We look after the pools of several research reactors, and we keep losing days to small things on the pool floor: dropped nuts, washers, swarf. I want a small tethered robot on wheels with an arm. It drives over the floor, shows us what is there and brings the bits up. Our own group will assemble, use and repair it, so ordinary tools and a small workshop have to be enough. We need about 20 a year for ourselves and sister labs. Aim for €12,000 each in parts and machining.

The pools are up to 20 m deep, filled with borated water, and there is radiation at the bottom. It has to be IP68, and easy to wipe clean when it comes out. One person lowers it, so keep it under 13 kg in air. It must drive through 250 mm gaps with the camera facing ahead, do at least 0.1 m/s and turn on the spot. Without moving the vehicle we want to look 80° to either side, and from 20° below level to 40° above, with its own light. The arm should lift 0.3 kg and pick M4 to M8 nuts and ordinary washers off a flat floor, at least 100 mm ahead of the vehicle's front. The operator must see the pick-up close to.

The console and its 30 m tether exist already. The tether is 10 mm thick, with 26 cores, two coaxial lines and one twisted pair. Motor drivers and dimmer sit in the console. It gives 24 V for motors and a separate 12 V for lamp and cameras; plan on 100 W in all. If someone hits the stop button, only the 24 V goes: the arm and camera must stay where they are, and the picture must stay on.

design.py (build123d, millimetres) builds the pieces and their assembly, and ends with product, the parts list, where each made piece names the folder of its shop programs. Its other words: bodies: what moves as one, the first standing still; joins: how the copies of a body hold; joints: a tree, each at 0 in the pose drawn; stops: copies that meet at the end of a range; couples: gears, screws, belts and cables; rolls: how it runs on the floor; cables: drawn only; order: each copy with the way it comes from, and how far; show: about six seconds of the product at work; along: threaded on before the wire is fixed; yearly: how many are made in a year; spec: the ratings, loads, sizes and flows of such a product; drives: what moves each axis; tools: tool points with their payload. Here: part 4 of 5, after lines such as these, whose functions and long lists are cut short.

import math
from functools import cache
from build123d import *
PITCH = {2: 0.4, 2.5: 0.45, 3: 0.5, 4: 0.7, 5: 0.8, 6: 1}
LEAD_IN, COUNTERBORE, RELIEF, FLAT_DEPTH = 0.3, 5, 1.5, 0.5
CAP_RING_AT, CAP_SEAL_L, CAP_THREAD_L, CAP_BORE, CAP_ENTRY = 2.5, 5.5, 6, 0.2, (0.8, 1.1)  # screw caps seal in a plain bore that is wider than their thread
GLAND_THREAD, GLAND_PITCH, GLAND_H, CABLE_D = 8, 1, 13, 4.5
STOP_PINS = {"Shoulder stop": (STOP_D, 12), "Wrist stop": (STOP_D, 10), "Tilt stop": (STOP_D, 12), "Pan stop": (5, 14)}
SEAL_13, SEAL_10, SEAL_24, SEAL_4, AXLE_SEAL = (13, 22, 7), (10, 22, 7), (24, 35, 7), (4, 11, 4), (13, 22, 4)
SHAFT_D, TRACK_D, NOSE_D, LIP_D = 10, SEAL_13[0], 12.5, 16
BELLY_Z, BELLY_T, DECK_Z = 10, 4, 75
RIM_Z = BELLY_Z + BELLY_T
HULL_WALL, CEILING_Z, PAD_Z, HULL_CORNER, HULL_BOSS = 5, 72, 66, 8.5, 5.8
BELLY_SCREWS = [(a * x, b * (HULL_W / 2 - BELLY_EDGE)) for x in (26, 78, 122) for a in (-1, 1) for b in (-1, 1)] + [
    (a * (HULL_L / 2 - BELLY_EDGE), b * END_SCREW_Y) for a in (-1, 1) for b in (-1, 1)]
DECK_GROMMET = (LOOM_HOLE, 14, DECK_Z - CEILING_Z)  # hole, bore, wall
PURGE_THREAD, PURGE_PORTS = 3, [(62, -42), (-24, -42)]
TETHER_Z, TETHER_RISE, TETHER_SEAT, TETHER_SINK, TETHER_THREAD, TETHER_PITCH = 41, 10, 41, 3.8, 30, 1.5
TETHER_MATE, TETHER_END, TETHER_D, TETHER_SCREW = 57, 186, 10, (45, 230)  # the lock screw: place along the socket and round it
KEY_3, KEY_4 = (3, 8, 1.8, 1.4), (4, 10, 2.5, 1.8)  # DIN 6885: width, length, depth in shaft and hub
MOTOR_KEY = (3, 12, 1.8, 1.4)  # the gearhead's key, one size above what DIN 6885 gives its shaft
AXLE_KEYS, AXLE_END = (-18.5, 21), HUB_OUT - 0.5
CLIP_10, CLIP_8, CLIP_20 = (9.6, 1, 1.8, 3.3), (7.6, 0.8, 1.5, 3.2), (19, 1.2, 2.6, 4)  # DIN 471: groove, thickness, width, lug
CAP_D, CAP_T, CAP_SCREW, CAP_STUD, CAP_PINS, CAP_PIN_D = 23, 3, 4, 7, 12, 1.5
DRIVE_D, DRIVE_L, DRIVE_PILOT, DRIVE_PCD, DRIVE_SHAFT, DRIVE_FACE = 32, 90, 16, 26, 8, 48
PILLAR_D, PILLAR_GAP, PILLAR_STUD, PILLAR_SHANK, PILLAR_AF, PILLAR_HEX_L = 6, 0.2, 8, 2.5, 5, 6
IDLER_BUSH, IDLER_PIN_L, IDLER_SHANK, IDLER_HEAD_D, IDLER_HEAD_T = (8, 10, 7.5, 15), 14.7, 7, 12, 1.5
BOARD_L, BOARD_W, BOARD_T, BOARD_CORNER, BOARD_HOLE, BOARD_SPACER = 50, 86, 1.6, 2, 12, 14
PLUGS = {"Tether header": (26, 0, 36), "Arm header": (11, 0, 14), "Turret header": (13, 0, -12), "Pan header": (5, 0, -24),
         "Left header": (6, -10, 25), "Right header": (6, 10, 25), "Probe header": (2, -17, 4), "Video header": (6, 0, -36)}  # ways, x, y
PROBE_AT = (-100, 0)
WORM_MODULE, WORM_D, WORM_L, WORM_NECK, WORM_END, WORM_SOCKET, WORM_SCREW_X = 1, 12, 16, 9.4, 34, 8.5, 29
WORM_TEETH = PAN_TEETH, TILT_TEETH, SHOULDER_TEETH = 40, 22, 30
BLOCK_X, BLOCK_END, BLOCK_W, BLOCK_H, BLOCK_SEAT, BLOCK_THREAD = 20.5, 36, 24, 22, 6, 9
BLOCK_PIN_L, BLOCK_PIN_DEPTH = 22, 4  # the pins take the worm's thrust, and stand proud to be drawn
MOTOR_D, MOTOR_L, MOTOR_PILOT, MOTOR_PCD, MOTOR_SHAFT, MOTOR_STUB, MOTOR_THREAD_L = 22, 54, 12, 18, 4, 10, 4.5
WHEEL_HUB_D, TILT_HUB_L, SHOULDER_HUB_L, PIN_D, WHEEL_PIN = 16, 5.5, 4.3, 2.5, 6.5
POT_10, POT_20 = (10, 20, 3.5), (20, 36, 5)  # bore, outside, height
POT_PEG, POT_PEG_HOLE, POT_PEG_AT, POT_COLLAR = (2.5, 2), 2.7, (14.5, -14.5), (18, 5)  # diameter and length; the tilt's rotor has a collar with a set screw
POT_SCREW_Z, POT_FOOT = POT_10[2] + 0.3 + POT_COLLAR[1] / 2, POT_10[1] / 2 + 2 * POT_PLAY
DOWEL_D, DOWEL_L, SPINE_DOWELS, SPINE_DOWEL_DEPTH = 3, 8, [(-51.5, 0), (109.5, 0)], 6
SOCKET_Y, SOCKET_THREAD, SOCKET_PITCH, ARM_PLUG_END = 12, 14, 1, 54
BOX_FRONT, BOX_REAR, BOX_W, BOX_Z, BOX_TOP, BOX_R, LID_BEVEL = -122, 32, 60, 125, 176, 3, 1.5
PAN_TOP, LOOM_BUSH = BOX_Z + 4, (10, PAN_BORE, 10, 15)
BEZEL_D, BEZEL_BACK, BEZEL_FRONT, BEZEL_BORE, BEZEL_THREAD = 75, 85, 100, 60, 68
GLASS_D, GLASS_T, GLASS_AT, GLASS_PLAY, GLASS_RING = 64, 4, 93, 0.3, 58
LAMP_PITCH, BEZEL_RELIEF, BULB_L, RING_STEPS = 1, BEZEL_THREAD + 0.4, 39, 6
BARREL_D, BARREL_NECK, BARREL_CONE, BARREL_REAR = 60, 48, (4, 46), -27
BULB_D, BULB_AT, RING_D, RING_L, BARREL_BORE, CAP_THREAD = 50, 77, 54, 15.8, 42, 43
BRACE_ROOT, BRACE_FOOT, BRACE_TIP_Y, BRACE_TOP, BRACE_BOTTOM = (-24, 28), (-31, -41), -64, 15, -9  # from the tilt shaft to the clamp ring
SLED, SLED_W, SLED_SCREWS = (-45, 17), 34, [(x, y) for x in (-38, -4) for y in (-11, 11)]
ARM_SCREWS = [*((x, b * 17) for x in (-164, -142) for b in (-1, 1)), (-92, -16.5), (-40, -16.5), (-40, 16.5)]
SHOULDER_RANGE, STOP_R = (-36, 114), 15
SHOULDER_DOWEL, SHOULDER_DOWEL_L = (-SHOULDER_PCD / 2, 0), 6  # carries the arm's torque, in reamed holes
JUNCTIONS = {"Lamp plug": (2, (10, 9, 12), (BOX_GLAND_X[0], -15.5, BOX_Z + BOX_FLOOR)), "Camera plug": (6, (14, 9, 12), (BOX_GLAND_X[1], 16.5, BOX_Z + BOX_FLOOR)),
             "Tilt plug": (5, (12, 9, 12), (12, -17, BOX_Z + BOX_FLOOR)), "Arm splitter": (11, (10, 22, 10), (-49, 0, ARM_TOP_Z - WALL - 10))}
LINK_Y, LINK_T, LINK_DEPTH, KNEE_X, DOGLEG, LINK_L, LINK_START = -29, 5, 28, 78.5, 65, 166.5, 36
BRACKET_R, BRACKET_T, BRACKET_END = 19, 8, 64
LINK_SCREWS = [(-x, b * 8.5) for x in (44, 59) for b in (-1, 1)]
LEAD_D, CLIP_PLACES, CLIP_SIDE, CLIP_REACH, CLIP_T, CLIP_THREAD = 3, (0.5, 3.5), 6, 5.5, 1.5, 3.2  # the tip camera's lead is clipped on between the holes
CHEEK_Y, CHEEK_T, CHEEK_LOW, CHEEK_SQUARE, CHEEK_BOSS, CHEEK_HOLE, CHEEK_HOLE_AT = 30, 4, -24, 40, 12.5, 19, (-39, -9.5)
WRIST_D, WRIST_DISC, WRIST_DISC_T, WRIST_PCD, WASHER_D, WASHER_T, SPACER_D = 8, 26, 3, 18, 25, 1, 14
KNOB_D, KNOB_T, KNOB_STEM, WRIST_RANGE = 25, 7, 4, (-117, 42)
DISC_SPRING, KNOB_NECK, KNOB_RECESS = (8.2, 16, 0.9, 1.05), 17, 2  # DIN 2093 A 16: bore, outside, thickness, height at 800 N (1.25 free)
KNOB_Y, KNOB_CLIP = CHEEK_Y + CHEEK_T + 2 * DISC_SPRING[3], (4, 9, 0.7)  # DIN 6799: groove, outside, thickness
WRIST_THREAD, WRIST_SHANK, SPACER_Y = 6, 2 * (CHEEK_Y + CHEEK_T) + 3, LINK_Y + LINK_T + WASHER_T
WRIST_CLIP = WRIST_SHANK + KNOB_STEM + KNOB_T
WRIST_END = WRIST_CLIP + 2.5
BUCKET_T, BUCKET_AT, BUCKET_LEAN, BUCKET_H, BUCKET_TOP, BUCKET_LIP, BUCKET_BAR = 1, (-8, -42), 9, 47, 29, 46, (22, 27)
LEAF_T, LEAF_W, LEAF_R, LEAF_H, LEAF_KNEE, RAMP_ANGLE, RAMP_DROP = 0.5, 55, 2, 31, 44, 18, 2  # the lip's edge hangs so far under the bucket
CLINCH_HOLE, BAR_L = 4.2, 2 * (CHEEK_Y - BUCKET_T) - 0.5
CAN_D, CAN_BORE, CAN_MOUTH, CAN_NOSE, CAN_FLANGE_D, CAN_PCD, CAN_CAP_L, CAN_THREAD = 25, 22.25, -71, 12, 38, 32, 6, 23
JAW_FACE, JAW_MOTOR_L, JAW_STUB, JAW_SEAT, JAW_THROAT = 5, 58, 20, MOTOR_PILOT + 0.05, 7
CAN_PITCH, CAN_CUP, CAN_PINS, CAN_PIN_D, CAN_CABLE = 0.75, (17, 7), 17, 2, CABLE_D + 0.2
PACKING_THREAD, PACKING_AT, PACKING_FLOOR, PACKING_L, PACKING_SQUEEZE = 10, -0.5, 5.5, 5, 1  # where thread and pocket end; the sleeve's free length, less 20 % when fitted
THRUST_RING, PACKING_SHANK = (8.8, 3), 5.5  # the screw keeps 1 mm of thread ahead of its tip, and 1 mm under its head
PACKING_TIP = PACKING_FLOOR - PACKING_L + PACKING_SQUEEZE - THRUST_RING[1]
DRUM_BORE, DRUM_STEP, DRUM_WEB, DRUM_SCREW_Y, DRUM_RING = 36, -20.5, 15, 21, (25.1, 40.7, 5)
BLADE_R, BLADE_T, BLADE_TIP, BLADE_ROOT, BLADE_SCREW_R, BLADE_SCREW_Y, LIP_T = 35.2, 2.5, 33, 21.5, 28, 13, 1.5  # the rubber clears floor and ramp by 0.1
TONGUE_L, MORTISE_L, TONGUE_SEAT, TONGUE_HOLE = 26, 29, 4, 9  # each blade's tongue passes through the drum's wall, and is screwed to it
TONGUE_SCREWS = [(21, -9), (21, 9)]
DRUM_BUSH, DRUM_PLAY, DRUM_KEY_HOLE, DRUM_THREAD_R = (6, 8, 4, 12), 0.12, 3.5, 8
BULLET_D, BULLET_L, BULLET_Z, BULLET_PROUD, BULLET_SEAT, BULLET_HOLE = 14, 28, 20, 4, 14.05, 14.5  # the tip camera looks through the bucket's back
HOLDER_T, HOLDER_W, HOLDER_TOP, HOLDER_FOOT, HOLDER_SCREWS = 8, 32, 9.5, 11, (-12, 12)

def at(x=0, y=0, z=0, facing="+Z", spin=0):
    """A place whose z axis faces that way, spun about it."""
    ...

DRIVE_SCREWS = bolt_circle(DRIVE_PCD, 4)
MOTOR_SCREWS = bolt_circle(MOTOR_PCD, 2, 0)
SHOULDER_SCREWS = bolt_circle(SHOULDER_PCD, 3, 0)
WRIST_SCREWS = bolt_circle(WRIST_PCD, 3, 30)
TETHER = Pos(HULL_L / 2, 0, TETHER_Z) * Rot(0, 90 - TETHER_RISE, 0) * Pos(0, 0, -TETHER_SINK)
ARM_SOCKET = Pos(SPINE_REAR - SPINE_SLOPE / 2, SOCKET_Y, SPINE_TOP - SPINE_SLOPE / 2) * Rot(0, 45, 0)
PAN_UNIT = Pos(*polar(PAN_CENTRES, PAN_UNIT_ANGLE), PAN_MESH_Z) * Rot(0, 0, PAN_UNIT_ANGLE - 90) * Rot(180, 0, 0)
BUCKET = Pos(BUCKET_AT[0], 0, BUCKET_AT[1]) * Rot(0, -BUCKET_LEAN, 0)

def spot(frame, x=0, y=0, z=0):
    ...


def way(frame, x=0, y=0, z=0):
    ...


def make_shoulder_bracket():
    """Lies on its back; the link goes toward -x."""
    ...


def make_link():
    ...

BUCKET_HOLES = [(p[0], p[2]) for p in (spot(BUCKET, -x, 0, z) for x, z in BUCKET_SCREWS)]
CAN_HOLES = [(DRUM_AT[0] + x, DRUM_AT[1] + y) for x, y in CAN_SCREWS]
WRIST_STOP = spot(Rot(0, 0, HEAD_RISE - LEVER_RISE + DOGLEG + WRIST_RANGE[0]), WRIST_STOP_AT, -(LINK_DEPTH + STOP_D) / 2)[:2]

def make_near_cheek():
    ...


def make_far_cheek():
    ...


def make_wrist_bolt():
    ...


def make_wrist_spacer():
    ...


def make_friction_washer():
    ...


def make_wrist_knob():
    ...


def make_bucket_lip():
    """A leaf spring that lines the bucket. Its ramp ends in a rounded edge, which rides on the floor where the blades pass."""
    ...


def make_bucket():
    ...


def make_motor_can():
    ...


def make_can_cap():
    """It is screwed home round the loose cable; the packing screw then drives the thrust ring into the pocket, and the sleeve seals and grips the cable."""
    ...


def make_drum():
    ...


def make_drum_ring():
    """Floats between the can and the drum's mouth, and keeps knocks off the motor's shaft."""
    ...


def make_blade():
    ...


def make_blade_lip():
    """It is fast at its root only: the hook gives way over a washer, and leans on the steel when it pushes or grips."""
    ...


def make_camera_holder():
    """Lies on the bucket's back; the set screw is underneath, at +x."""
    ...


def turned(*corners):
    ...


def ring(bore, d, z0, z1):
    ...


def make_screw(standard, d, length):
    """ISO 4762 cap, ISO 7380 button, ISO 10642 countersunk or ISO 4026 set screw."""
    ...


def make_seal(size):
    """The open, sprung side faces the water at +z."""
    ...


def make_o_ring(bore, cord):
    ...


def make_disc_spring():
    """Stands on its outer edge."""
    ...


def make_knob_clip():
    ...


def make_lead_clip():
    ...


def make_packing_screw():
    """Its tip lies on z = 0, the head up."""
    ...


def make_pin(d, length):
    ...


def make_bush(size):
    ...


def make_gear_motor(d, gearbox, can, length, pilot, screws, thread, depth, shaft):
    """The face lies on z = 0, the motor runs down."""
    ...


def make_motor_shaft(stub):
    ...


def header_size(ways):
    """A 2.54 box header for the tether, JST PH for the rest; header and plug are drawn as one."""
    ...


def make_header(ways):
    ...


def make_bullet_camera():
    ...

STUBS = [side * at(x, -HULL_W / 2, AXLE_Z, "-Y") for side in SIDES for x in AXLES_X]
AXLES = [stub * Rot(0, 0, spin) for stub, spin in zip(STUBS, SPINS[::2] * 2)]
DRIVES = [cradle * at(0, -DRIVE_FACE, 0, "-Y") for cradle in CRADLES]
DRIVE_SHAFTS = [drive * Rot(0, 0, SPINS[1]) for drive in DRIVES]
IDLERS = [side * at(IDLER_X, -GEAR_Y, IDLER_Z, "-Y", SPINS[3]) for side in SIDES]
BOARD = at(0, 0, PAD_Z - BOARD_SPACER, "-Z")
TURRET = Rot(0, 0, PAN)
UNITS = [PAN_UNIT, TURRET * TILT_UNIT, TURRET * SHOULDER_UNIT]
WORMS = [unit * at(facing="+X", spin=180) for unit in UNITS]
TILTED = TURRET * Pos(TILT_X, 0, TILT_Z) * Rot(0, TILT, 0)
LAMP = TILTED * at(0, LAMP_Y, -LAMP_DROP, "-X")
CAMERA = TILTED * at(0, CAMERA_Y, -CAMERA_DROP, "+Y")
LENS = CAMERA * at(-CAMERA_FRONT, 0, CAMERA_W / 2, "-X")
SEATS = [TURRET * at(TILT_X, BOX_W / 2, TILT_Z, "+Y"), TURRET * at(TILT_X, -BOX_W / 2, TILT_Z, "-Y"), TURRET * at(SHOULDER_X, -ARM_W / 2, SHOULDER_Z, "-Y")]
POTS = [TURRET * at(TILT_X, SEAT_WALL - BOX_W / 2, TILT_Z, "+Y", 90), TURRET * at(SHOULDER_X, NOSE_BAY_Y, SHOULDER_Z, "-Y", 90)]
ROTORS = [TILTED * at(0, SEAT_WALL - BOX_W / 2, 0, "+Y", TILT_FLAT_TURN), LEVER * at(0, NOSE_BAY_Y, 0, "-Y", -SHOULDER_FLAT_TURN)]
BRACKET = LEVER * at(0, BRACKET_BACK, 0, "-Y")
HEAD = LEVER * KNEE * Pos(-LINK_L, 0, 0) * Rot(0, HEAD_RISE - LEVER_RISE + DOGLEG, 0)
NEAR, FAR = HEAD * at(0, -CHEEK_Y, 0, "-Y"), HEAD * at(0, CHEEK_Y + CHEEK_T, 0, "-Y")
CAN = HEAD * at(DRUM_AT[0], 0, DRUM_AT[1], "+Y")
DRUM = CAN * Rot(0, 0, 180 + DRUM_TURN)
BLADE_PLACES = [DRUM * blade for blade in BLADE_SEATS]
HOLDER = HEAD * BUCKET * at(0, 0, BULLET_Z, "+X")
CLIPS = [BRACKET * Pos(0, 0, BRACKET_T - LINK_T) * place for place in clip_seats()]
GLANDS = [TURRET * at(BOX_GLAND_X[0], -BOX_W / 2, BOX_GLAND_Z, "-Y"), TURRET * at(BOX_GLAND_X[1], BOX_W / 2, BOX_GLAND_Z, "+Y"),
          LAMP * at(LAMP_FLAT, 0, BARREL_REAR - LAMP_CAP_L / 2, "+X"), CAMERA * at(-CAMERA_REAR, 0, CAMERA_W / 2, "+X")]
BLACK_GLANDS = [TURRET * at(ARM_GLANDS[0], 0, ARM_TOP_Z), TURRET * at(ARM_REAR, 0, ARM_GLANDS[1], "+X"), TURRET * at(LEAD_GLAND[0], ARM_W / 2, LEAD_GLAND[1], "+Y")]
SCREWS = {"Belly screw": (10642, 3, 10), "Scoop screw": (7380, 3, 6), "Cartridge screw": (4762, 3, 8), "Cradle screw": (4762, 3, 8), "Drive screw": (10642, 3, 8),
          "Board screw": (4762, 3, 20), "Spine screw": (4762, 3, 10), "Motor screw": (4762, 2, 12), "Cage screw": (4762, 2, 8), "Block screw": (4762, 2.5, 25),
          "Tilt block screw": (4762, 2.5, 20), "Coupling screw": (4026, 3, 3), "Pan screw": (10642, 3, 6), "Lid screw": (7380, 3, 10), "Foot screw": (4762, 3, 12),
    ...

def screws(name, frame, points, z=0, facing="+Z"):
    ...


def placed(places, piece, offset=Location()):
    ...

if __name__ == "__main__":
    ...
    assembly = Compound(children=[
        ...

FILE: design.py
        BRACKET * make_shoulder_bracket(),  # Shoulder bracket-1
        *screws("Shoulder screw", BRACKET, SHOULDER_SCREWS, BRACKET_T),  # Shoulder screw
        BRACKET * Pos(*SHOULDER_DOWEL, 0.5) * make_pin(DOWEL_D, SHOULDER_DOWEL_L),  # Shoulder dowel-1
        BRACKET * at(-STOP_R, 0, BRACKET_T, "-Z") * make_pin(*STOP_PINS["Shoulder stop"]),  # Shoulder stop-1
        BRACKET * Pos(0, 0, BRACKET_T - LINK_T) * make_link(),  # Link-1
        *screws("Link screw", BRACKET, LINK_SCREWS, BRACKET_T),  # Link screw
        *placed(CLIPS, make_lead_clip()),  # Lead clip
        *[s for clip in CLIPS for s in screws("Clip screw", clip, [(0, 0)], CLIP_T)],  # Clip screw
        NEAR * make_near_cheek(),  # Near cheek-1
        NEAR * at(*WRIST_STOP, CHEEK_T, "-Z") * make_pin(*STOP_PINS["Wrist stop"]),  # Wrist stop-1
        FAR * make_far_cheek(),  # Far cheek-1
        HEAD * at(0, -CHEEK_Y - CHEEK_T, 0, "+Y") * make_wrist_bolt(),  # Wrist bolt-1
        *screws("Wrist screw", NEAR, WRIST_SCREWS, CHEEK_T + WRIST_DISC_T),  # Wrist screw
        *placed([HEAD * at(0, y, 0, "+Y") for y in (-CHEEK_Y, LINK_Y + LINK_T, CHEEK_Y - WASHER_T)], make_friction_washer()),  # Friction washer
        HEAD * at(0, SPACER_Y, 0, "+Y") * make_wrist_spacer(),  # Wrist spacer-1
        *placed([HEAD * at(0, CHEEK_Y + CHEEK_T, 0, "+Y"), HEAD * at(0, KNOB_Y, 0, "-Y")], make_disc_spring()),  # Disc spring
        HEAD * at(0, KNOB_Y, 0, "+Y") * make_wrist_knob(),  # Wrist knob-1
        HEAD * at(0, WRIST_CLIP - CHEEK_Y - CHEEK_T + 0.05, 0, "+Y") * make_knob_clip(),  # Knob clip-1
        HEAD * BUCKET * make_bucket(),  # Bucket-1
        HEAD * BUCKET * make_bucket_lip(),  # Bucket lip-1
        *placed([HEAD * at(x, side * (CHEEK_Y - BUCKET_T), z, facing) for side, facing in ((-1, "+Y"), (1, "-Y")) for x, z in BUCKET_HOLES],
                turned((3, -0.9), (CLINCH_HOLE, -0.9), (CLINCH_HOLE, 0), (6.3, 0), (6.3, 1.5), (3, 1.5))),  # Clinch nut
        *screws("Bucket screw", NEAR, BUCKET_HOLES, CHEEK_T),  # Bucket screw
        *screws("Cheek screw", FAR, BUCKET_HOLES, 0, "-Z"),  # Cheek screw
        CAN * make_motor_can(),  # Motor can-1
        *screws("Can screw", NEAR, CAN_HOLES, CHEEK_T),  # Can screw
        CAN * Pos(0, 0, CAN_MOUTH) * make_can_cap(),  # Can cap-1
        CAN * Pos(0, 0, CAN_MOUTH + PACKING_FLOOR - PACKING_L) * ring(CABLE_D, PACKING_THREAD - GLAND_PITCH, 0, PACKING_L),  # Can grommet-1
        CAN * Pos(0, 0, CAN_MOUTH + PACKING_TIP) * ring(CAN_CABLE, THRUST_RING[0], 0, THRUST_RING[1]),  # Thrust ring-1
        CAN * at(0, 0, CAN_MOUTH + PACKING_TIP, "-Z") * make_packing_screw(),  # Packing screw-1
        CAN * at(0, 0, JAW_FACE - JAW_MOTOR_L, "-Z") * make_header(2),  # Jaw plug-1
        CAN * Pos(0, 0, CAN_MOUTH + CAP_RING_AT) * make_o_ring(20.5, 1.5),  # Can O-ring-1
        CAN * Pos(0, 0, CAN_NOSE - SEAL_4[2]) * make_seal(SEAL_4),  # Jaw seal-1
        CAN * Pos(0, 0, JAW_FACE) * make_gear_motor(MOTOR_D, 28, 17, JAW_MOTOR_L, MOTOR_PILOT, MOTOR_SCREWS, 2, MOTOR_THREAD_L, MOTOR_SHAFT),  # Jaw motor-1
        DRUM * at(0, 0, JAW_FACE, spin=-90) * make_motor_shaft(JAW_STUB),  # Jaw motor shaft-1
        *screws("Jaw motor screw", CAN, MOTOR_SCREWS, CAN_NOSE),  # Jaw motor screw
        DRUM * make_drum(),  # Drum-1
        CAN * Pos(0, 0, DRUM_STEP - DRUM_RING[2] - 0.2) * make_drum_ring(),  # Drum ring-1
        DRUM * at(FLAT_DEPTH - MOTOR_SHAFT / 2 - 6, 0, DRUM_SCREW_Y, "-X") * make_screw(*SCREWS["Drum screw"]),  # Drum screw-1
        CAN * at(0, 0, CHEEK_Y, "-Z") * make_bush(DRUM_BUSH),  # Drum bush-1
        *placed(BLADE_PLACES, make_blade()),  # Blade
        *[s for blade in BLADE_PLACES for s in screws("Tongue screw", blade, TONGUE_SCREWS, -TONGUE_SEAT, "-Z")],  # Tongue screw
        *placed(BLADE_PLACES, make_blade_lip(), Pos(0, 0, BLADE_T)),  # Blade lip
        *[s for blade in BLADE_PLACES for s in screws("Blade screw", blade, [(BLADE_SCREW_R, side * BLADE_SCREW_Y) for side in (-1, 1)], BLADE_T + LIP_T)],  # Blade screw
        HOLDER * make_camera_holder(),  # Camera holder-1
        *screws("Holder screw", HOLDER, [(0, y) for y in HOLDER_SCREWS], -BUCKET_T - LEAF_T, "-Z"),  # Holder screw
        HOLDER * at(0, 0, BULLET_L - BULLET_PROUD, "-Z") * make_bullet_camera(),  # Tip camera-1
        HOLDER * at(BULLET_D / 2 + 4, 0, HOLDER_T / 2, "+X") * make_screw(*SCREWS["Bullet screw"]),  # Bullet screw-1
    ])


# The product

STEEL, ALLOY, BRONZE, EPDM, GEAR_STEEL, ACETAL = "stainless steel 316", "aluminium 6061-T6", "phosphor bronze", "rubber EPDM", "alloy steel 42CrMo4", "acetal (POM)"
HARD_ALLOY, SPRING, BUSH = "aluminium 7075-T6", "stainless spring steel 301", "filled pa6 with solid lubricant"
POLISHED, SATIN, BLACK, RUBBER = "chrome", "aluminium", "#1c1c1e anodised aluminium", "black rubber"


def named(name, *numbers):
    return [f"{name}-{n}" for n in numbers]


def first(name, count, start=1):
    return named(name, *range(start, start + count))


def thread(male, d, pitch, z0, z1, x=0, y=0):
    return {"male": male, "d": d, "pitch": pitch, "from": [x, y, z0], "to": [x, y, z1]}


def bought(name, material, finish, grams, **more):
    return {"bought": name, "material": material, "finish": finish, "grams": grams, **more}


def step(copies, frame=Location(), *moves):
    """The moves lead from the place outward, in the frame's axes."""
    copies = [copies] if isinstance(copies, str) else copies
    if len(moves) > 1:
        return {"put": copies, "path": [way(frame, *move) for move in moves]}
    return {"put": copies, "from": way(frame, *Vector(moves[0]).normalized()), "travel": Vector(moves[0]).length} if moves else {"put": copies}


def rings(size, n):
    return [f"Bearing {size} outer-{n}", f"Bearing {size} inner-{n}"]


def hinge(name, on, moves, frame, axis, **more):
    return {"name": name, "type": "hinge", "on": on, "moves": moves, "at": spot(frame), "axis": way(frame, *axis), **more}


def cable(d, finish, *points):
    """Points are (body, frame, place) or (body, frame, place, direction)."""
    spots = [Vector(spot(p[1], *p[2])) for p in points]
    legs = [Vector(), *((b - a).normalized() for a, b in zip(spots, spots[1:])), Vector()]
    ways = [way(p[1], *p[3]) if len(p) > 3 else list((a + b).normalized()) for p, a, b in zip(points, legs, legs[1:])]
    return {"d": d, "finish": finish, "through": [[p[0], list(s), w] for p, s, w in zip(points, spots, ways)]}


def on(body, frame, *places):
    return [(body, frame, *(p if isinstance(p[0], tuple) else (p,))) for p in places]


def header_top(name, along=0):
    ways, x, y = PLUGS[name]
    return "hull", BOARD, (x + along, y, BOARD_T + header_size(ways)[2]), Z


def into(body, gland):
    """A cable's end inside a gland, coming from the dry side."""
    return body, gland, (0, 0, -3), Z


def at_plug(name, face, direction, along=0):
    """A cable's end on a side of a junction."""
    ways, size, (x, y, z) = JUNCTIONS[name]
    return "turret", TURRET, (x + face[0] * size[0] / 2, y + face[1] * size[1] / 2 + along, z + (size[2] - 3 if z < BOX_TOP else 3) * (face[2] == 0)), direction


def up_the_shaft(x, y):
    return [("hull", WORLD, (x, y, PAD_Z - BOARD_SPACER - 8), Z), ("turret", WORLD, (x, y, PAN_TOP + 1), Z)]


MADE = {(STEEL, POLISHED): ["Hull", "Hub cap"],
        (STEEL, "stainless steel"): ["Scoop", "Axle", "Pan shaft", "Tilt shaft", "Shoulder shaft", "Wrist bolt", "Bucket", "Blade"],
        (SPRING, "stainless steel"): ["Bucket lip"],
        (HARD_ALLOY, BLACK): ["Shoulder bracket", "Link"],
        (HARD_ALLOY, SATIN): ["Pillar", "Bearing spacer"],
        (GEAR_STEEL, "nickel"): ["Axle gear", "Motor gear", "Idler gear"],
        (GEAR_STEEL, "steel"): ["Idler pin", "Worm"],
        (ALLOY, POLISHED): ["Belly plate", "Spine", "Turret box", "Turret lid", "Lamp barrel", "Camera housing", "Camera lid", "Camera bezel"],
        (ALLOY, SATIN): ["Cartridge", "Motor cradle", "Worm block", "Worm cage", "Camera sled", "Lamp bracket", "Lamp bezel", "Reflector ring", "Lamp cap"],
        (ALLOY, BLACK): ["Wheel", "Arm base", "Arm housing", "Near cheek", "Far cheek", "Wrist spacer", "Wrist knob", "Motor can", "Can cap", "Drum", "Camera holder"],
        (EPDM, RUBBER): ["Tyre", "Notched tyre", "Friction washer", "Glass cushion", "Window cushion"],
        (EPDM, "grey rubber"): ["Blade lip"],
        (ACETAL, "black plastic"): ["Drum ring"],
        ("FR4", "green plastic"): ["Junction board"]}
DRIVE_MOTOR = "planetary gear motor 32 mm, 24 V 20 W, 190:1, 27 rpm, 3 N m (4.5 peak), encoder"
WORM_MOTOR = "planetary gear motor 22 mm, 24 V 7 W, 84:1, 90 rpm, 0.45 N m (0.62 peak)"
WORM_RATED, WORM_PEAK, WORM_EFFICIENCY = 0.45, 0.62, 0.33  # the mesh is packed with radiation-proof worm grease
JAW_MOTOR = "planetary gear motor 22 mm, 24 V 3 W, 370:1, 20 rpm, 0.6 N m (1 peak)"
POT = "hollow-shaft potentiometer 10 k, 340 degree track, with pilot, {}"
GLAND_THREADS = [thread(True, GLAND_THREAD, GLAND_PITCH, 0, -3.5)]
pieces = {
    **{name: {"folder": name.lower().replace(" ", "_"), "material": material, "finish": finish} for (material, finish), names in MADE.items() for name in names},
    **{name: {"bought": f"ISO{standard} M{d}x{length}", "finish": "blackened stainless steel" if name in ("Bucket screw", "Cheek screw", "Tongue screw") else "stainless steel"} for name, (standard, d, length) in SCREWS.items()},
    **{f"Bearing {size} {part}": {"bought": f"BEARING {size}"} for size in (6800, 6900, 686, 698, 6804) for part in ("outer", "inner")},
    **{name: bought("rotary shaft seal {} x {} x {}, EPDM, 4 bar".format(*size), EPDM, RUBBER, grams)
       for name, size, grams in (("Axle seal", AXLE_SEAL, 2.5), ("Seal 13", SEAL_13, 4), ("Seal 10", SEAL_10, 4), ("Pan seal", SEAL_24, 9), ("Jaw seal", SEAL_4, 1))},
    **{f"{name} O-ring": {"bought": f"ORING {size}", "material": EPDM} for name, size in
       {"Tether": "33x2", "Cartridge": "25x1.5", "Pan": "24x1.5", "Glass": "58x2", "Lamp": "40x1.5", "Window": "33x1.5", "Can": "20.5x1.5"}.items()},
    "Belly O-ring": bought("O-ring 260 x 2, EPDM, laid in its groove", EPDM, RUBBER, 3),
    **{f"{name} O-ring": bought(f"O-ring {bore} x 1.5, EPDM, laid in its groove", EPDM, RUBBER, 1) for name, bore in (("Spine", 147), ("Turret", 131), ("Camera", 92), ("Arm", 116))},
    **{name: bought(f"parallel key DIN6885 A {key[0]} x {key[0]} x {key[1]}, cold drawn", material, finish, grams)
       for name, key, material, finish, grams in (("Axle key", KEY_3, STEEL, "stainless steel", 0.5), ("Motor key", MOTOR_KEY, "steel C45", "steel", 0.8), ("Pan key", KEY_4, STEEL, "stainless steel", 1.2))},
    **{name: bought(f"shaft circlip DIN 471 {d} x {clip[1]}, groove {clip[0]} x {clip[1] + 0.1:.1f}", "spring steel", "blackened spring steel", grams, flexible=True)
       for name, d, clip, grams in (("Axle circlip", 10, CLIP_10, 0.4), ("Worm circlip", 8, CLIP_8, 0.2), ("Pan circlip", 20, CLIP_20, 1.3))},
    **{name: bought(f"slotted spring pin ISO 8752 2.5 x {length}, stainless", SPRING, "stainless steel", 0.5, flexible=True)
       for name, length in (("Wheel pin", WHEEL_HUB_D), ("Lamp pin", BRACE_TOP - BRACE_BOTTOM), ("Block pin", BLOCK_PIN_L))},
    **{name: bought("flanged plain bush {} x {} x {}, flange {}, plastic".format(*size), material, "dark grey plastic", 0.4)
       for name, size, material in (("Idler bush", IDLER_BUSH, BUSH), ("Drum bush", DRUM_BUSH, ACETAL), ("Loom bush", LOOM_BUSH, BUSH))},
    **{name: bought(f"keyed {ways}-way board header with its plug, " + ("2.54 mm, 3 A" if ways == 26 else "JST PH, 2 A"), "PA6", "black plastic" if ways == 26 else "white plastic", 0.2 * ways)
       for name, (ways, x, y) in PLUGS.items()},
    "Deck grommet": bought("EPDM cable grommet, groove {} x bore {} x wall {}".format(*DECK_GROMMET), EPDM, RUBBER, 2),
    # Flank pressure by DIN 3996 at rated and peak torque: pan 285 and 335, tilt 365 and 425, shoulder 325 and 380 MPa; CuSn12Ni bears 520
    **{name: bought(f"throated worm wheel, module {WORM_MODULE}, {count} teeth, for a right-hand single-start ZA worm of {WORM_D} mm, CuSn12Ni, bore {bore}", BRONZE, "bronze", grams)
       for name, count, bore, grams in (("Pan wheel", PAN_TEETH, "20 H7 with keyway", 93), ("Tilt wheel", TILT_TEETH, "10 H7 with pin hole", 31), ("Worm wheel", SHOULDER_TEETH, "10 H7 with pin hole", 56))},
    "Can grommet": bought("EPDM packing sleeve 4.5 x 9 x 5, for a cable gland", EPDM, RUBBER, 0.3),
    "Thrust ring": bought("thrust ring 4.7 x 8.8 x 3 of a cable gland", "PA6", "black plastic", 0.15),
    "Packing screw": bought("pressure screw M10 x 1 of a cable gland, cable 4.5 mm, IP68, black", "PA6", "black plastic", 0.6, threads=[thread(True, PACKING_THREAD, GLAND_PITCH, 0, PACKING_SHANK)]),
    "Jaw plug": bought("keyed 2-way header with its plug, JST PH, 2 A, on the motor's terminals", "PA6", "white plastic", 0.4),
    "Disc spring": bought("disc spring DIN 2093 A 16 x 8.2 x 0.9, free height 1.25, stainless", SPRING, "stainless steel", 1),
    "Knob clip": {"bought": "DIN6799 4", "finish": "stainless steel", "flexible": True},
    "Lead clip": bought("P-clip for a 3 mm cable", "PP", "black plastic", 0.1),
    **{name: {"bought": f"ISO2338 {DOWEL_D}x{DOWEL_L}"} for name in ("Spine dowel", "Cradle dowel")},
    "Shoulder dowel": {"bought": f"ISO2338 {DOWEL_D}x{SHOULDER_DOWEL_L}", "finish": "stainless steel"},
    **{name: bought(f"grooved pin ISO 8740 {d} x {length}, stainless, cold drawn", STEEL, "stainless steel", round(d * d * length / 160, 1)) for name, (d, length) in STOP_PINS.items()},
    "Clinch nut": {"bought": "CLINCH M3", "material": "precipitation hardened stainless steel A286", "finish": "stainless steel"},  # the type for stainless sheet, to 90 HRB
    "Purge plug": bought("sealing screw M3 x 3 with O-ring under the head", STEEL, "stainless steel", 0.4, threads=[thread(True, PURGE_THREAD, PITCH[PURGE_THREAD], 0, CEILING_Z - DECK_Z)]),
    "Jaw motor screw": bought("sealing screw M2 x 10 with O-ring under the head", STEEL, "stainless steel", 0.3, threads=[thread(True, 2, PITCH[2], 0, -10)]),
    **{name: bought(f"keyed plugs and sockets, JST PH, 2 A, {ways} ways in all, on a self-adhesive base", "PA6", "white plastic", 1 + 0.2 * ways) for name, (ways, size, place) in JUNCTIONS.items()},
    "Board spacer": bought("aluminium round spacer M3 x 14, plain, outside 6", ALLOY, SATIN, 0.8),
    "Drive motor": bought(DRIVE_MOTOR, "steel", "black paint", 310, threads=[thread(False, 3, 0.5, 0, -5.5, *p) for p in DRIVE_SCREWS]),
    "Drive motor shaft": bought(DRIVE_MOTOR, "steel", "steel", 10),
    "Worm motor": bought(WORM_MOTOR, "steel", "grey zinc steel", 88, threads=[thread(False, 2, PITCH[2], 0, -MOTOR_THREAD_L, *p) for p in MOTOR_SCREWS]),
    "Worm motor shaft": bought(WORM_MOTOR, "steel", "steel", 1),
    "Jaw motor": bought(JAW_MOTOR, "steel", "grey zinc steel", 80, threads=[thread(False, 2, PITCH[2], 0, -MOTOR_THREAD_L, *p) for p in MOTOR_SCREWS]),
    "Jaw motor shaft": bought(JAW_MOTOR, STEEL, "steel", 2),
    "Pot": bought(POT.format("D-bore 10"), "PA6", "blue plastic", 2),
    "Pot rotor": bought(POT.format("D-bore 10"), "PA6", "white plastic", 0.5),
    "Tilt pot": bought(POT.format("bore 10 with set collar"), "PA6", "blue plastic", 2),
    "Tilt pot rotor": bought(POT.format("bore 10 with set collar"), ALLOY, SATIN, 3,
                             threads=[{**thread(False, 3, PITCH[3], 0, 0), "from": [POT_COLLAR[0] / 2, 0, POT_SCREW_Z], "to": [SHAFT_D / 2, 0, POT_SCREW_Z]}]),
    "Pan pot": bought(POT.format("D-bore 20, locating peg"), "PA6", "blue plastic", 6),
    "Pan pot rotor": bought(POT.format("D-bore 20, locating peg"), "PA6", "white plastic", 1),
    "Gland": bought("cable gland M8 x 1 with seal, cable 4.5 mm, IP68", STEEL, "stainless steel", 6, threads=GLAND_THREADS),
    "Black gland": bought("cable gland M8 x 1 with seal, cable 3 to 4.5 mm, IP68, black", "PA6", "black plastic", 2, threads=GLAND_THREADS),
    "Tether socket": bought("underwater bulkhead socket, 28 ways of 3 A and 2 coaxial", STEEL, POLISHED, 230,
                            threads=[thread(True, TETHER_THREAD, TETHER_PITCH, 0, -10), thread(True, 36, 1.5, TETHER_MATE, TETHER_MATE + 12)]),
    "Tether plug": bought("underwater cable plug, 28 ways of 3 A and 2 coaxial, with strain relief", ALLOY, SATIN, 240, threads=[thread(False, 36, 1.5, TETHER_MATE + 1, TETHER_MATE + 12)]),
    "Arm socket": bought("underwater bulkhead socket with O-ring, 12 ways, 2 A", STEEL, "stainless steel", 22,
                         threads=[thread(True, SOCKET_THREAD, SOCKET_PITCH, 0, -7), thread(True, SOCKET_THREAD, SOCKET_PITCH, 5, 14)]),
    "Arm plug": bought("underwater cable plug, 12 ways, 2 A", STEEL, "stainless steel", 30, threads=[thread(False, SOCKET_THREAD, SOCKET_PITCH, 7, 14)]),
    "Leak probe": bought("self-adhesive leak probe, two electrodes", "FR4", "blue plastic", 1),
    "Lamp glass": bought("toughened glass disc 64 x 4", "glass", "clear", 32),
    "Camera window": bought("non-browning glass window 40 x 4", "glass", "clear", 14),
    "Bulb": bought("halogen reflector lamp MR16 GU5.3, 12 V 20 W", "glass", POLISHED, 25),
    "Bulb socket": bought("ceramic lampholder GU5.3 with leads", "ceramic", "white plastic", 6),
    "Main camera": bought("colour zoom block camera 10x with RS-485 control, 12 V 2 W", "PC", "black plastic", 95,
                          threads=[thread(False, 2.5, PITCH[2.5], 0, MOTOR_THREAD_L, *p) for p in SLED_SCREWS]),
    "Tip camera": bought("waterproof bullet camera 14 mm, 90 degree lens, with white LEDs, 12 V 0.8 W, with lead", ALLOY, BLACK, 12),
}

pieces["Lamp barrel"]["threads"] = [thread(True, BEZEL_THREAD, LAMP_PITCH, BEZEL_BACK, GLASS_AT - 1.5),
                                    thread(False, CAP_THREAD, LAMP_PITCH, BARREL_REAR + CAP_SEAL_L, BARREL_REAR + CAP_SEAL_L + CAP_THREAD_L)]
pieces["Lamp bezel"]["threads"] = [thread(False, BEZEL_THREAD, LAMP_PITCH, BEZEL_BACK, GLASS_AT - 2)]
pieces["Lamp cap"]["threads"] = [thread(True, CAP_THREAD, LAMP_PITCH, CAP_SEAL_L + 1, CAP_SEAL_L + CAP_THREAD_L - 0.5)]
pieces["Motor can"]["threads"] = [thread(False, CAN_THREAD, CAN_PITCH, CAN_MOUTH + CAP_SEAL_L, CAN_MOUTH + CAP_SEAL_L + CAP_THREAD_L)]
pieces["Can cap"]["threads"] = [thread(True, CAN_THREAD, CAN_PITCH, CAP_SEAL_L + 1, CAP_SEAL_L + CAP_THREAD_L - 0.5), thread(False, PACKING_THREAD, GLAND_PITCH, -CAN_CAP_L, PACKING_AT)]
pieces["Axle"]["threads"] = [thread(False, CAP_SCREW, PITCH[CAP_SCREW], AXLE_END, AXLE_END - CAP_STUD - 1)]
pieces["Hub cap"]["threads"] = [thread(True, CAP_SCREW, PITCH[CAP_SCREW], -RELIEF, -CAP_STUD)]
pieces["Pillar"]["threads"] = [thread(True, 3, PITCH[3], PILLAR_SHANK, PILLAR_STUD)]
pieces["Wrist bolt"]["threads"] = [thread(True, WRIST_THREAD, PITCH[WRIST_THREAD], WRIST_SHANK + 2, WRIST_END)]
pieces["Wrist knob"]["threads"] = [thread(False, WRIST_THREAD, PITCH[WRIST_THREAD], KNOB_RECESS, KNOB_STEM + KNOB_T)]
pieces["Bucket lip"]["flexible"] = True

WHEELS = ["left front", "left middle", "left rear", "right rear", "right middle", "right front"]
TYRES = ["Tyre-1", "Notched tyre-1", "Tyre-2", "Tyre-3", "Notched tyre-2", "Tyre-4"]
HANDS, AXES = ["left", "right"], ["pan", "tilt", "shoulder"]
WORLD, X, Y, Z = Location(), (1, 0, 0), (0, 1, 0), (0, 0, 1)


def unit_fixed(n):
    return [*(f"{name}-{n}" for name in ("Worm block", "Worm cage", "Worm motor", "Bearing 686 outer", "Bearing 698 outer")), *first("Cage screw", 4, 4 * n - 3),
            *first("Motor screw", 2, 2 * n - 1), *first("Block pin", 2, 2 * n - 1)]


def every(*names):
    """Names, with a count where there is more than one."""
    return [c for name in names for c in (first(*name) if isinstance(name, tuple) else first(name, 1))]


bodies = {
    "hull": [],
    **{f"{wheel} wheel": [tyre, *(f"{name}-{n}" for name in ("Axle", "Axle gear", "Axle circlip", "Wheel", "Hub cap", "Bearing 6800 inner", "Bearing spacer", "Bearing 6900 inner")),
                          *first("Axle key", 2, 2 * n - 1)]
       for n, (wheel, tyre) in enumerate(zip(WHEELS, TYRES), 1)},
    **{f"{hand} motor": [f"{name}-{n}" for name in ("Drive motor shaft", "Motor key", "Motor gear", "Gear screw")] for n, hand in enumerate(HANDS, 1)},
    **{f"{hand} idler": [f"Idler gear-{n}", f"Idler bush-{n}"] for n, hand in enumerate(HANDS, 1)},
    **{f"{axis} worm": [f"{name}-{n}" for name in ("Worm", "Worm circlip", "Worm motor shaft", "Coupling screw", "Bearing 686 inner", "Bearing 698 inner")] for n, axis in enumerate(AXES, 1)},
    "turret": [*every("Pan shaft", ("Loom bush", 2), "Pan key", "Pan wheel", "Pan circlip", ("Pan screw", 4), "Pan O-ring", "Pan pot rotor", ("Bearing 6804 inner", 2), "Turret box", "Turret O-ring", "Turret lid",
                      ("Lid screw", 6), "Seal 10", ("Seal 13", 2), ("Bearing 6800 outer", 3, 7), ("Bearing 686 outer", 1, 4), "Tilt pot", "Pot", ("Gland", 2), "Arm base", "Arm O-ring", "Arm housing",
                      ("Base screw", len(ARM_SCREWS)), ("Foot screw", 4), ("Black gland", 3), ("Purge plug", 2, 3), ("Tilt block screw", 2), ("Block screw", 2, 3), *JUNCTIONS), *unit_fixed(2), *unit_fixed(3)],
    "camera": every("Tilt shaft", ("Tilt screw", 4), ("Bearing 6800 inner", 2, 7), "Tilt wheel", "Wheel pin", "Tilt pot rotor", "Pot screw", "Lamp bracket", "Tilt stop", "Lamp pin", "Lamp screw", "Lamp barrel", "Lamp bezel",
                    "Lamp glass", "Glass cushion", "Glass O-ring", "Reflector ring", "Bulb", "Bulb socket", "Lamp cap", "Lamp O-ring", ("Gland", 2, 3), "Camera housing", "Camera O-ring", "Camera lid",
                    ("Camera screw", 6), "Main camera", "Camera sled", ("Sled screw", 4), ("Module screw", 2), "Camera bezel", "Camera window", "Window cushion", "Window O-ring", ("Bezel screw", 4)),
    "link": every("Shoulder shaft", ("Bearing 6800 inner", 1, 9), ("Bearing 686 inner", 1, 4), "Worm wheel", ("Wheel pin", 1, 2), "Pot rotor", "Shoulder bracket",
                  ("Shoulder screw", 3), "Shoulder dowel", "Shoulder stop", "Link", ("Link screw", 4), ("Lead clip", 2), ("Clip screw", 2)),
    "head": every("Near cheek", "Wrist stop", "Far cheek", "Wrist bolt", ("Wrist screw", 3), ("Friction washer", 3), "Wrist spacer", ("Disc spring", 2), "Wrist knob", "Knob clip", "Bucket", "Bucket lip",
                  ("Clinch nut", 4), ("Bucket screw", 2), ("Cheek screw", 2), "Motor can", ("Can screw", 4), "Can cap", "Can grommet", "Thrust ring", "Packing screw", "Can O-ring", "Jaw seal", "Jaw motor",
                  ("Jaw motor screw", 2), "Jaw plug", "Drum ring", "Drum bush", "Camera holder", ("Holder screw", 2), "Tip camera", "Bullet screw"),
    "drum": every("Drum", "Drum screw", "Jaw motor shaft", ("Blade", 3), ("Blade lip", 3), ("Blade screw", 6), ("Tongue screw", 6)),
}

HOUSED_6800 = [*first("Cartridge", 6), "Turret box-1", "Turret box-1", "Arm housing-1"]
SHAFTS_6800 = [*first("Axle", 6), "Tilt shaft-1", "Tilt shaft-1", "Shoulder shaft-1"]
pressed = [  # inner rings sit on k5 journals; those at the far ends of the worms and of the pan, tilt and shoulder shafts slide, and have no join
    *(pair for pair in zip(first("Bearing 6800 inner", 9), SHAFTS_6800) if pair[0] != "Bearing 6800 inner-8"),
    *zip(first("Bearing 6900 inner", 6), first("Axle", 6)), *zip(first("Bearing 6900 outer", 6), first("Cartridge", 6)),  # the outer ring in a K7 bore
    *zip(first("Bearing 698 inner", 3), first("Worm", 3)), ("Bearing 6804 inner-1", "Pan shaft-1"),
    # seals, bushes and pins are sold over their hole's size and drawn at it
    *((f"Axle seal-{n}", f"Cartridge-{(n + 1) // 2}") for n in range(1, 13)),
    ("Seal 13-1", "Turret box-1"), ("Seal 13-2", "Arm housing-1"), ("Seal 10-1", "Turret box-1"), ("Pan seal-1", "Spine-1"), ("Jaw seal-1", "Motor can-1"),
    ("Drum bush-1", "Far cheek-1"), *zip(first("Idler bush", 2), first("Idler gear", 2)), *zip(first("Loom bush", 2), ["Pan shaft-1"] * 2),
    *zip(first("Spine dowel", 2) + first("Cradle dowel", 4), ["Hull-1"] * 6), ("Shoulder dowel-1", "Shoulder shaft-1"), ("Shoulder stop-1", "Shoulder bracket-1"), ("Wrist stop-1", "Near cheek-1"),
    ("Pan stop-1", "Spine-1"), ("Tilt stop-1", "Lamp bracket-1"), ("Wheel pin-1", "Tilt wheel-1"), ("Wheel pin-2", "Worm wheel-1"), ("Lamp pin-1", "Lamp bracket-1"),
    *zip(first("Block pin", 6), named("Worm block", 1, 1, 2, 2, 3, 3)),
    *zip(first("Clinch nut", 4), ["Bucket-1"] * 4), ("Pan pot rotor-1", "Pan shaft-1"), ("Pot rotor-1", "Shoulder shaft-1"),
    ("Bulb socket-1", "Bulb-1")]  # its sprung contacts grip the bulb's pins
glued = [  # retaining compound, which lets go when warmed
    *zip(first("Bearing 6800 outer", 9), HOUSED_6800), *zip(first("Bearing 686 outer", 4), [*first("Worm cage", 3), "Arm housing-1"]),
    *zip(first("Bearing 698 outer", 3), first("Worm cage", 3)),
    *zip(first("Bearing 6804 outer", 2), ["Spine-1", "Hull-1"]), *zip(first("Idler pin", 2), named("Motor cradle", 2, 1)),
    *zip(first("Hub cap", 6), first("Axle", 6)),  # screwed in with threadlocker
    # rubber cement, epoxy and self-adhesive bases
    *zip(first("Blade lip", 3), first("Blade", 3)),
    ("Pan pot-1", "Hull-1"), ("Tilt pot-1", "Turret box-1"), ("Pot-1", "Arm housing-1"), ("Leak probe-1", "Belly plate-1"),
    ("Lamp plug-1", "Turret box-1"), ("Camera plug-1", "Turret box-1"), ("Tilt plug-1", "Turret box-1"), ("Arm splitter-1", "Arm housing-1")]


def up(length):
    return 0, 0, length


def cartridge_steps(n):
    stub, axle, pair = STUBS[n - 1], AXLES[n - 1], (2 * n - 1, 2 * n)
    return [{"group": f"axle {n}", "steps": [
        step(f"Cartridge-{n}"), step(rings(6800, n), stub, up(35)), step(f"Bearing spacer-{n}", stub, up(30)), step(rings(6900, n), stub, up(20)),
        *(step(f"Axle seal-{k}", stub, up(20)) for k in pair), step(f"Axle-{n}", stub, up(45)),
        step(named("Axle key", *pair), axle, (25, 0, 0)), step(f"Cartridge O-ring-{n}", stub, up(-25))]},
        step(f"@axle {n}", stub, up(30)), step(first("Cartridge screw", 4, 4 * n - 3), stub, up(15))]


def drive_steps(n):
    drive, idler, other = DRIVES[n - 1], IDLERS[2 - n], 3 - n
    return [{"group": f"idler {other}", "steps": [step(f"Idler gear-{other}"), step(f"Idler bush-{other}", idler, up(-10))]},
            {"group": f"drive {n}", "steps": [
                step(f"Motor cradle-{n}"), step([f"Drive motor-{n}", f"Drive motor shaft-{n}"], drive, up(-1.7), (0, -40, 0)), step(first("Drive screw", 4, 4 * n - 3), drive, up(15)),
                step(f"Motor key-{n}", DRIVE_SHAFTS[n - 1], (2, 0, 0), up(20)), step(f"Motor gear-{n}", drive, up(16)), step(f"Gear screw-{n}", DRIVE_SHAFTS[n - 1], (30, 0, 0)),
                step(f"@idler {other}", idler, up(10)), step(f"Idler pin-{other}", idler, up(20))]},
            step(f"@drive {n}", WORLD, up(-65)), step(first("Cradle screw", 2, 2 * n - 1) + first("Pillar", 2, 2 * n - 1), WORLD, up(-60))]


def unit_steps(n):
    unit, worm = UNITS[n - 1], WORMS[n - 1]
    return [{"group": f"worm {n}", "steps": [step(f"Worm-{n}"), step(rings(698, n), worm, up(20)), step(f"Worm circlip-{n}", worm, up(15))]},
            {"group": f"worm motor {n}", "steps": [
                step(f"Worm block-{n}"), step([f"Worm motor-{n}", f"Worm motor shaft-{n}"], worm, up(15)), step(first("Motor screw", 2, 2 * n - 1), worm, up(-25))]},
            {"group": f"worm unit {n}", "steps": [
                step(f"Worm cage-{n}"), step(rings(686, n), worm, up(45)), step(f"@worm {n}", worm, up(45)), step(f"@worm motor {n}", worm, up(20)),
                step(first("Cage screw", 4, 4 * n - 3), worm, up(-45)), step(f"Coupling screw-{n}", unit, (0, -15, 0))]}]


SHAFT_OUT = TILTED * at(facing="+Y")
# Tilt and shoulder shaft take their seal and bearing on the bench, where a sleeve presses on the inner ring alone. The outer ring then slides into its bonded seat,
# and the flange drives the seal home over a forked shim.
order = [
    *(s for n in (1, 2, 3) for s in unit_steps(n)),
    {"group": "block camera", "steps": [step("Main camera-1"), step("Camera sled-1", CAMERA, up(-5)), step(first("Sled screw", 4), CAMERA, up(-10))]},
    {"group": "camera", "steps": [
        step("Camera housing-1"), step("@block camera", CAMERA, up(55)), step(first("Module screw", 2), CAMERA, up(55)), step("Gland-4", GLANDS[3], up(10)), step("Camera O-ring-1", CAMERA, up(5)),
        step("Camera lid-1", CAMERA, up(5)), step(first("Camera screw", 6), CAMERA, up(12)), step("Window O-ring-1", LENS, up(5)), step("Camera window-1", LENS, up(5)),
        step("Window cushion-1", LENS, up(5)), step("Camera bezel-1", LENS, up(10)), step(first("Bezel screw", 4), LENS, up(20)), step("Tilt shaft-1", SHAFT_OUT, up(-5)), step(first("Tilt screw", 4), SHAFT_OUT, up(-85)),
        step("Seal 13-1", SHAFT_OUT, up(-75)), step(rings(6800, 7), SHAFT_OUT, up(-70))]},
    {"group": "bulb", "steps": [step("Bulb-1"), step("Bulb socket-1", LAMP, up(-10))]},
    {"group": "lamp cap", "steps": [step("Lamp cap-1"), step("Lamp O-ring-1", LAMP, up(8)), step("Gland-3", GLANDS[2], up(10))]},
    {"group": "lamp", "steps": [
        step("Lamp barrel-1"), step("Lamp bracket-1", LAMP, up(-60)), step("Lamp screw-1", LAMP, (-15, 0, 0)), step("Tilt stop-1", TILTED, (0, 15, 0)), step("@lamp cap", LAMP, up(-15)),
        step("@bulb", LAMP, up(70)), step("Reflector ring-1", LAMP, up(20)), step("Glass O-ring-1", LAMP, up(5)), step("Lamp glass-1", LAMP, up(5)),
        step("Glass cushion-1", LAMP, up(5)), step("Lamp bezel-1", LAMP, up(15))]},
    {"group": "shoulder shaft", "steps": [step("Shoulder shaft-1"), step("Shoulder dowel-1", BRACKET, up(5)), step("Seal 13-2", SEATS[2], up(-40)), step(rings(6800, 9), SEATS[2], up(-35))]},
    {"group": "arm", "steps": [
        step("Arm housing-1"), step(rings(686, 4), SEATS[2], up(40)), step("Worm wheel-1", SEATS[2], up(-1.2), (0, -45, 0)), step(["Pot-1", "Pot rotor-1"], POTS[1], up(1), (-40, 0, 0)),
        step("@shoulder shaft", SEATS[2], up(45)), step("Wheel pin-2", WORLD, up(-35)),
        *(step(f"Black gland-{n}", gland, up(10)) for n, gland in enumerate(BLACK_GLANDS, 1)), step(first("Purge plug", 2, 3), WORLD, up(8)), step("Arm splitter-1", WORLD, up(-45)),
        step("@worm unit 3", WORLD, up(-20)), step(first("Block screw", 2, 3), WORLD, up(-35)), step(first("Block pin", 2, 5), WORLD, up(-30)),
        step("Arm O-ring-1", WORLD, up(-15)), step("Arm base-1", WORLD, up(-15)), step(first("Base screw", len(ARM_SCREWS)), WORLD, up(-20))]},
    {"group": "turret", "steps": [step("Turret box-1"), step("Pan O-ring-1", WORLD, up(-5)), step("Pan shaft-1", WORLD, up(-8)), step(first("Pan screw", 4), WORLD, up(-65)),
                                  step("Loom bush-1", WORLD, up(-12)), step("Loom bush-2", WORLD, up(55))]},
    {"group": "spine", "steps": [
        step("Spine-1"), step(rings(6804, 1), WORLD, up(20)), step("Pan seal-1", WORLD, up(10)), step("Arm socket-1", ARM_SOCKET, up(15)), step("Pan stop-1", WORLD, up(10)), step("@turret", WORLD, up(60)),
        step("Pan key-1", TURRET, (4, 0, 0), up(-40)), step("Pan wheel-1", WORLD, up(-45)), step("Pan circlip-1", WORLD, up(-30)),
        step("@worm unit 1", PAN_UNIT, (0, -3, 0), up(35)), step(first("Block screw", 2), WORLD, up(-45)), step(first("Block pin", 2), WORLD, up(-35)), step("Spine O-ring-1", WORLD, up(-5))]},
    {"group": "board", "steps": [step("Junction board-1"), step([f"{name}-1" for name in PLUGS], BOARD, up(10))]},
    {"group": "belly", "steps": [step("Belly plate-1"), step("Leak probe-1", WORLD, up(5))]},
    {"group": "drum", "steps": [step("Drum-1"), *(s for n, blade in enumerate(BLADE_PLACES, 1) for s in (
        step(f"Blade-{n}", blade, (10, 0, 0)), step(first("Tongue screw", 2, 2 * n - 1), blade, up(-25)),
        step(f"Blade lip-{n}", blade, (15, 0, 0)), step(first("Blade screw", 2, 2 * n - 1), blade, up(25))))]},
    {"group": "can cap", "steps": [step("Can cap-1"), step("Can O-ring-1", CAN, up(12))]},
    {"group": "can", "steps": [
        step("Motor can-1"), step("Jaw seal-1", CAN, up(8)), step(["Jaw motor-1", "Jaw motor shaft-1"], CAN, up(-100)), step(first("Jaw motor screw", 2), CAN, up(25)), step("Jaw plug-1", CAN, up(-25)),
        step("@can cap", CAN, up(-15)), step("Can grommet-1", CAN, up(-15)), step("Thrust ring-1", CAN, up(-12)), step("Packing screw-1", CAN, up(-10))]},
    {"group": "bucket", "steps": [
        step("Bucket-1"), step(first("Clinch nut", 2), HEAD, (0, 5, 0), (-45, 0, 0)), step(first("Clinch nut", 2, 3), HEAD, (0, -5, 0), (-45, 0, 0)), step("Bucket lip-1", HOLDER, up(-50)),
        step("Camera holder-1", HOLDER, up(5)), step(first("Holder screw", 2), HOLDER, up(-60)), step("Tip camera-1", HOLDER, up(20)), step("Bullet screw-1", HOLDER, (10, 0, 0))]},
    {"group": "far cheek", "steps": [step("Far cheek-1"), step("Drum bush-1", FAR, up(8))]},
    {"group": "head", "steps": [
        step("Near cheek-1"), step("@can", CAN, up(55)), step(first("Can screw", 4), NEAR, up(55)), step("Drum ring-1", CAN, up(55)),
        step("@drum", CAN, up(55)), step("Drum screw-1", DRUM, (-30, 0, 0)),
        step("@bucket", HEAD * BUCKET, (60, 0, 0)), step(first("Bucket screw", 2), NEAR, up(12)), step("Wrist stop-1", NEAR, up(12)),
        step("@far cheek", FAR, up(-10)), step(first("Cheek screw", 2), FAR, up(-15))]},
    step("Hull-1"), step("Deck grommet-1", WORLD, up(8)), step(first("Purge plug", 2), WORLD, up(8)), step(first("Spine dowel", 2), WORLD, up(8)), step(rings(6804, 2), WORLD, up(10)), step(["Pan pot-1", "Pan pot rotor-1"], WORLD, up(8)),
    step("@spine", WORLD, up(20)), step(first("Cradle dowel", 4), WORLD, up(-60)),
    step("Tether O-ring-1", TETHER, up(10)), step("Tether socket-1", TETHER, up(25)),
    *(s for n in range(1, 7) for s in cartridge_steps(n)), *drive_steps(1), *drive_steps(2),
    *(step(f"{name}-{n}", STUBS[n - 1], up(-14.5), (0, -65, 0)) for n in range(1, 7) for name in ("Axle gear", "Axle circlip")),
    step(first("Board spacer", 4), WORLD, up(-60)), step("@board", WORLD, up(-45)), step(first("Board screw", 4), WORLD, up(-60)), step(first("Spine screw", 8), WORLD, up(-75)),
    step("Belly O-ring-1", WORLD, up(-5)), step("@belly", WORLD, up(-10)), step(first("Belly screw", len(BELLY_SCREWS)), WORLD, up(-15)),
    step("@worm unit 2", WORLD, up(50)), step(first("Tilt block screw", 2), WORLD, up(50)), step(first("Block pin", 2, 3), WORLD, up(50)),
    step("Tilt wheel-1", TURRET, up(1.5), (0, -1.2, 0), up(35)), step(["Tilt pot-1", "Tilt pot rotor-1"], POTS[0], up(1), (-30, 0, 0)),
    step("Gland-2", SEATS[0], up(10)), step(rings(6800, 8), SEATS[1], up(15)), step("Seal 10-1", SEATS[1], up(10)), step("Gland-1", SEATS[1], up(10)),
    step("@camera", SHAFT_OUT, up(80)), step("Wheel pin-1", WORLD, up(30)), step("Pot screw-1", ROTORS[0], (20, 0, 0)), step("@lamp", SHAFT_OUT, up(-20)), step("Lamp pin-1", TILTED, up(30)),
    step(["Lamp plug-1", "Camera plug-1", "Tilt plug-1"], WORLD, up(45)), step("Turret O-ring-1", WORLD, up(20)), step("Turret lid-1", WORLD, up(20)), step(first("Lid screw", 6), WORLD, up(15)), step("@arm", WORLD, up(20)), step(first("Foot screw", 4), WORLD, up(65)),
    {"group": "bracket", "steps": [step("Shoulder bracket-1"), step("Shoulder stop-1", BRACKET, up(13))]},
    step("@bracket", BRACKET, up(10)), step(first("Shoulder screw", 3), BRACKET, up(15)), step("Link-1", BRACKET, up(5)), step(first("Link screw", 4), BRACKET, up(12)),
    step(first("Lead clip", 2), BRACKET, up(-5)), step(first("Clip screw", 2), BRACKET, up(-8)),
    step("@head", HEAD, (-30, 0, 0)), step(first("Friction washer", 3), HEAD, up(40)), step("Wrist spacer-1", HEAD, up(40)), step("Wrist bolt-1", NEAR, up(90)),
    step(first("Wrist screw", 3), NEAR, up(10)), *(step(spring, FAR, up(-20)) for spring in first("Disc spring", 2)), step("Wrist knob-1", FAR, up(-20)), step("Knob clip-1", HEAD, (-10, 0, 0)),
    step("Scoop-1", WORLD, (-10, 0, 0)), step(first("Scoop screw", 4), WORLD, (-12, 0, 0)),
    *(s for n, (stub, tyre) in enumerate(zip(STUBS, TYRES), 1) for s in (
        {"group": f"wheel {n}", "steps": [step(f"Wheel-{n}"), step(tyre, stub, up(25))]}, step(f"@wheel {n}", stub, up(25)), step(f"Hub cap-{n}", stub, up(10)))),
    step("Arm plug-1", ARM_SOCKET, up(12)), step("Tether plug-1", TETHER, up(15)),
]

# Supply. Mains fuse, residual current device, isolated supplies and drivers are in the console, which is left out. The tether has 26 cores, which end at J1
# of the junction board, and two 75 ohm coaxial lines and a twisted pair, which end at J8. Its 30 m give a loop 4.3 ohms, which the drivers and the dimmer
# make up for. Volts are those at the load.
#   24 V, 8 A: six reversing drivers, each with a current limit, at 1.2 A for the wheels and at the motor's peak for the rest; the latching stop button drops this rail only.
#     left and right drive motor: 1.2 A each, on the left and right header, with their encoders (two channels each, on Schmitt inputs).
#     pan motor: 0.45 A, 0.6 A peak, on the pan header.
#     tilt motor: the same, on the turret header, up the hollow pan shaft and through the tilt plug.
#     shoulder motor: the same, and jaw motor: 0.2 A, on the arm header, through the arm plug and the arm splitter.
#   12 V, 1.7 A dimmer, held to 1.3 A while the wheels drive: lamp, through the turret header and the lamp plug. The water cools it; in air it is run dimmed.
#   12 V, 0.3 A, behind the board's 0.5 A fuse: main camera (turret header, camera plug) and tip camera with its LEDs (arm header, arm splitter).
#     Each has a coaxial line to a floating input of the console, so that no supply current flows in a screen. The pair is RS-485, for the main camera's zoom, focus and iris.
#   5 V, 0.1 A, from the board's regulator: two encoders and the leak probe's amplifier, whose output lights an alarm on the console.
#   5 V, 1.5 mA, the reference of the console's converter, on two cores of its own: the pots of pan, tilt and shoulder, each in its motor's loom. The cores drop 3 mV each, or 0.2 degrees.
# Service loops, as laid and as needed with bends of three diameters at the worst end of travel: main camera 129 and 92 mm, tip camera 104 and 82.
# The lamp's loop is 153 mm long, and keeps bends of 3.5 diameters or more over the whole tilt.
# A cable that goes through a gland is drawn as two, which meet in the gland
PALE, LOOM = "light grey plastic", "black rubber"
IN, BACK, LEFT = (0, 0, -1), (-1, 0, 0), (0, -1, 0)
MOTOR_BACK = BLOCK_END + MOTOR_L
cables = [
    cable(TETHER_D, RUBBER, *on("hull", TETHER, ((0, 0, 171), Z), ((0, 0, TETHER_END + 8), Z)), *on("hull", WORLD, (362, 0, 77), (410, 0, 68))),
    cable(CABLE_D, PALE, *on("hull", ARM_SOCKET, ((0, 0, 49), Z), ((0, 0, ARM_PLUG_END + 4), Z)), *on("hull", WORLD, (158, 12, 178), (148, 10, 206), (116, 8, 232)),
          *on("turret", TURRET, (72, -14, 243), (40, -6, 236), (17, -1, 215)), *on("turret", BLACK_GLANDS[1], ((0, 0, GLAND_H + 1), IN), ((0, 0, -3), IN))),
    cable(CABLE_D, PALE, into("turret", BLACK_GLANDS[0]), *on("turret", BLACK_GLANDS[0], ((0, 0, GLAND_H + 1), Z)), *on("turret", TURRET, (-102, -2, 264), (-131, -6, 280)),
          *on("link", TURRET, (-177, -14, 277), (-235, -26, 273), (-279, -38, 253), (-325, -52, 204)),
          *on("head", TURRET, (-357, -64, 163), (-364, -80, 124), (-388, -98, 123)), *on("head", CAN, ((0, 0, CAN_MOUTH - CAN_CAP_L - 4), Z), ((0, 0, JAW_FACE - JAW_MOTOR_L - header_size(2)[2]), Z))),
    cable(CABLE_D, PALE, into("camera", GLANDS[2]), *on("camera", GLANDS[2], ((0, 0, GLAND_H + 1), Z)), *on("camera", TURRET, (-58, -81, 202), (-58, -102, 201), (-52, -107, 183)),
          *on("turret", TURRET, (-33, -73, 166)), *on("turret", GLANDS[0], ((0, 0, GLAND_H + 1), IN), ((0, 0, -3), IN))),
    cable(CABLE_D, PALE, into("camera", GLANDS[3]), *on("camera", GLANDS[3], ((0, 0, GLAND_H + 1), Z)), *on("camera", TURRET, (-26, 76, 135)),
          *on("turret", TURRET, (-13, 98, 134), (11, 97, 135), (16, 72, 138)), *on("turret", GLANDS[1], ((0, 0, GLAND_H + 1), IN), ((0, 0, -3), IN))),
    # In the hull and the spine
    cable(5, LOOM, header_top("Tether header"), *on("hull", WORLD, ((17, -36, 20.5), X), (72, -25, 21), (100, -6, 32)), ("hull", TETHER, (0, -3, -13), Z)),
    cable(4, LOOM, header_top("Video header"), *on("hull", WORLD, ((15, 37, 22), X), (72, 36, 21), (104, 14, 30)), ("hull", TETHER, (0, 4, -13), Z)),
    cable(3, LOOM, header_top("Left header"), *on("hull", WORLD, (-14, -12, 29), (-20, 18, 25), (-38, 32, 19)), ("hull", DRIVES[0], (0, -12.5, 6 - DRIVE_L), Y)),
    cable(3, LOOM, header_top("Right header"), *on("hull", WORLD, (17, -26, 28), (37, -29, 19)), ("hull", DRIVES[1], (0, -12.5, 10 - DRIVE_L), Y)),
    cable(2, LOOM, header_top("Probe header"), *on("hull", WORLD, (-25, -3, 28), (-52, 0, 22), ((PROBE_AT[0] - 2, 0, RIM_Z + 3.5), BACK))),
    cable(4, LOOM, header_top("Arm header"), *on("hull", WORLD, (12, -12, 25), (52, -2, 22), (84, 9, 36), ((91, 10, 72), Z), (89, 12, 88)), ("hull", ARM_SOCKET, (0, 0, -12), Z)),
    cable(2.5, LOOM, header_top("Pan header", -2), *on("hull", WORLD, (10, 23, 26), (33, 23.5, 21), (60, 17, 21), (88, 8, 34), ((95, 6, 72), Z), (100, 2, 83), (103, -7, 87)),
          ("hull", PAN_UNIT, (MOTOR_BACK, 3, 5), BACK)),
    cable(2, LOOM, header_top("Pan header", 2), *on("hull", WORLD, (13, 27, 27), (33, 28, 22), (60, 22, 22), (82, 12, 34), ((88, 4, 73), Z), ((79, 4, 82), BACK), ((POT_20[1] / 2, 0, DECK_Z + 3), BACK))),
    # Up the hollow pan shaft into the turret, with room to twist
    cable(3, LOOM, header_top("Turret header", 9), *on("hull", WORLD, (6, 6, 31)), *up_the_shaft(2, -2.2), *on("turret", TURRET, (6, -5, 142)), at_plug("Tilt plug", Y, LEFT)),
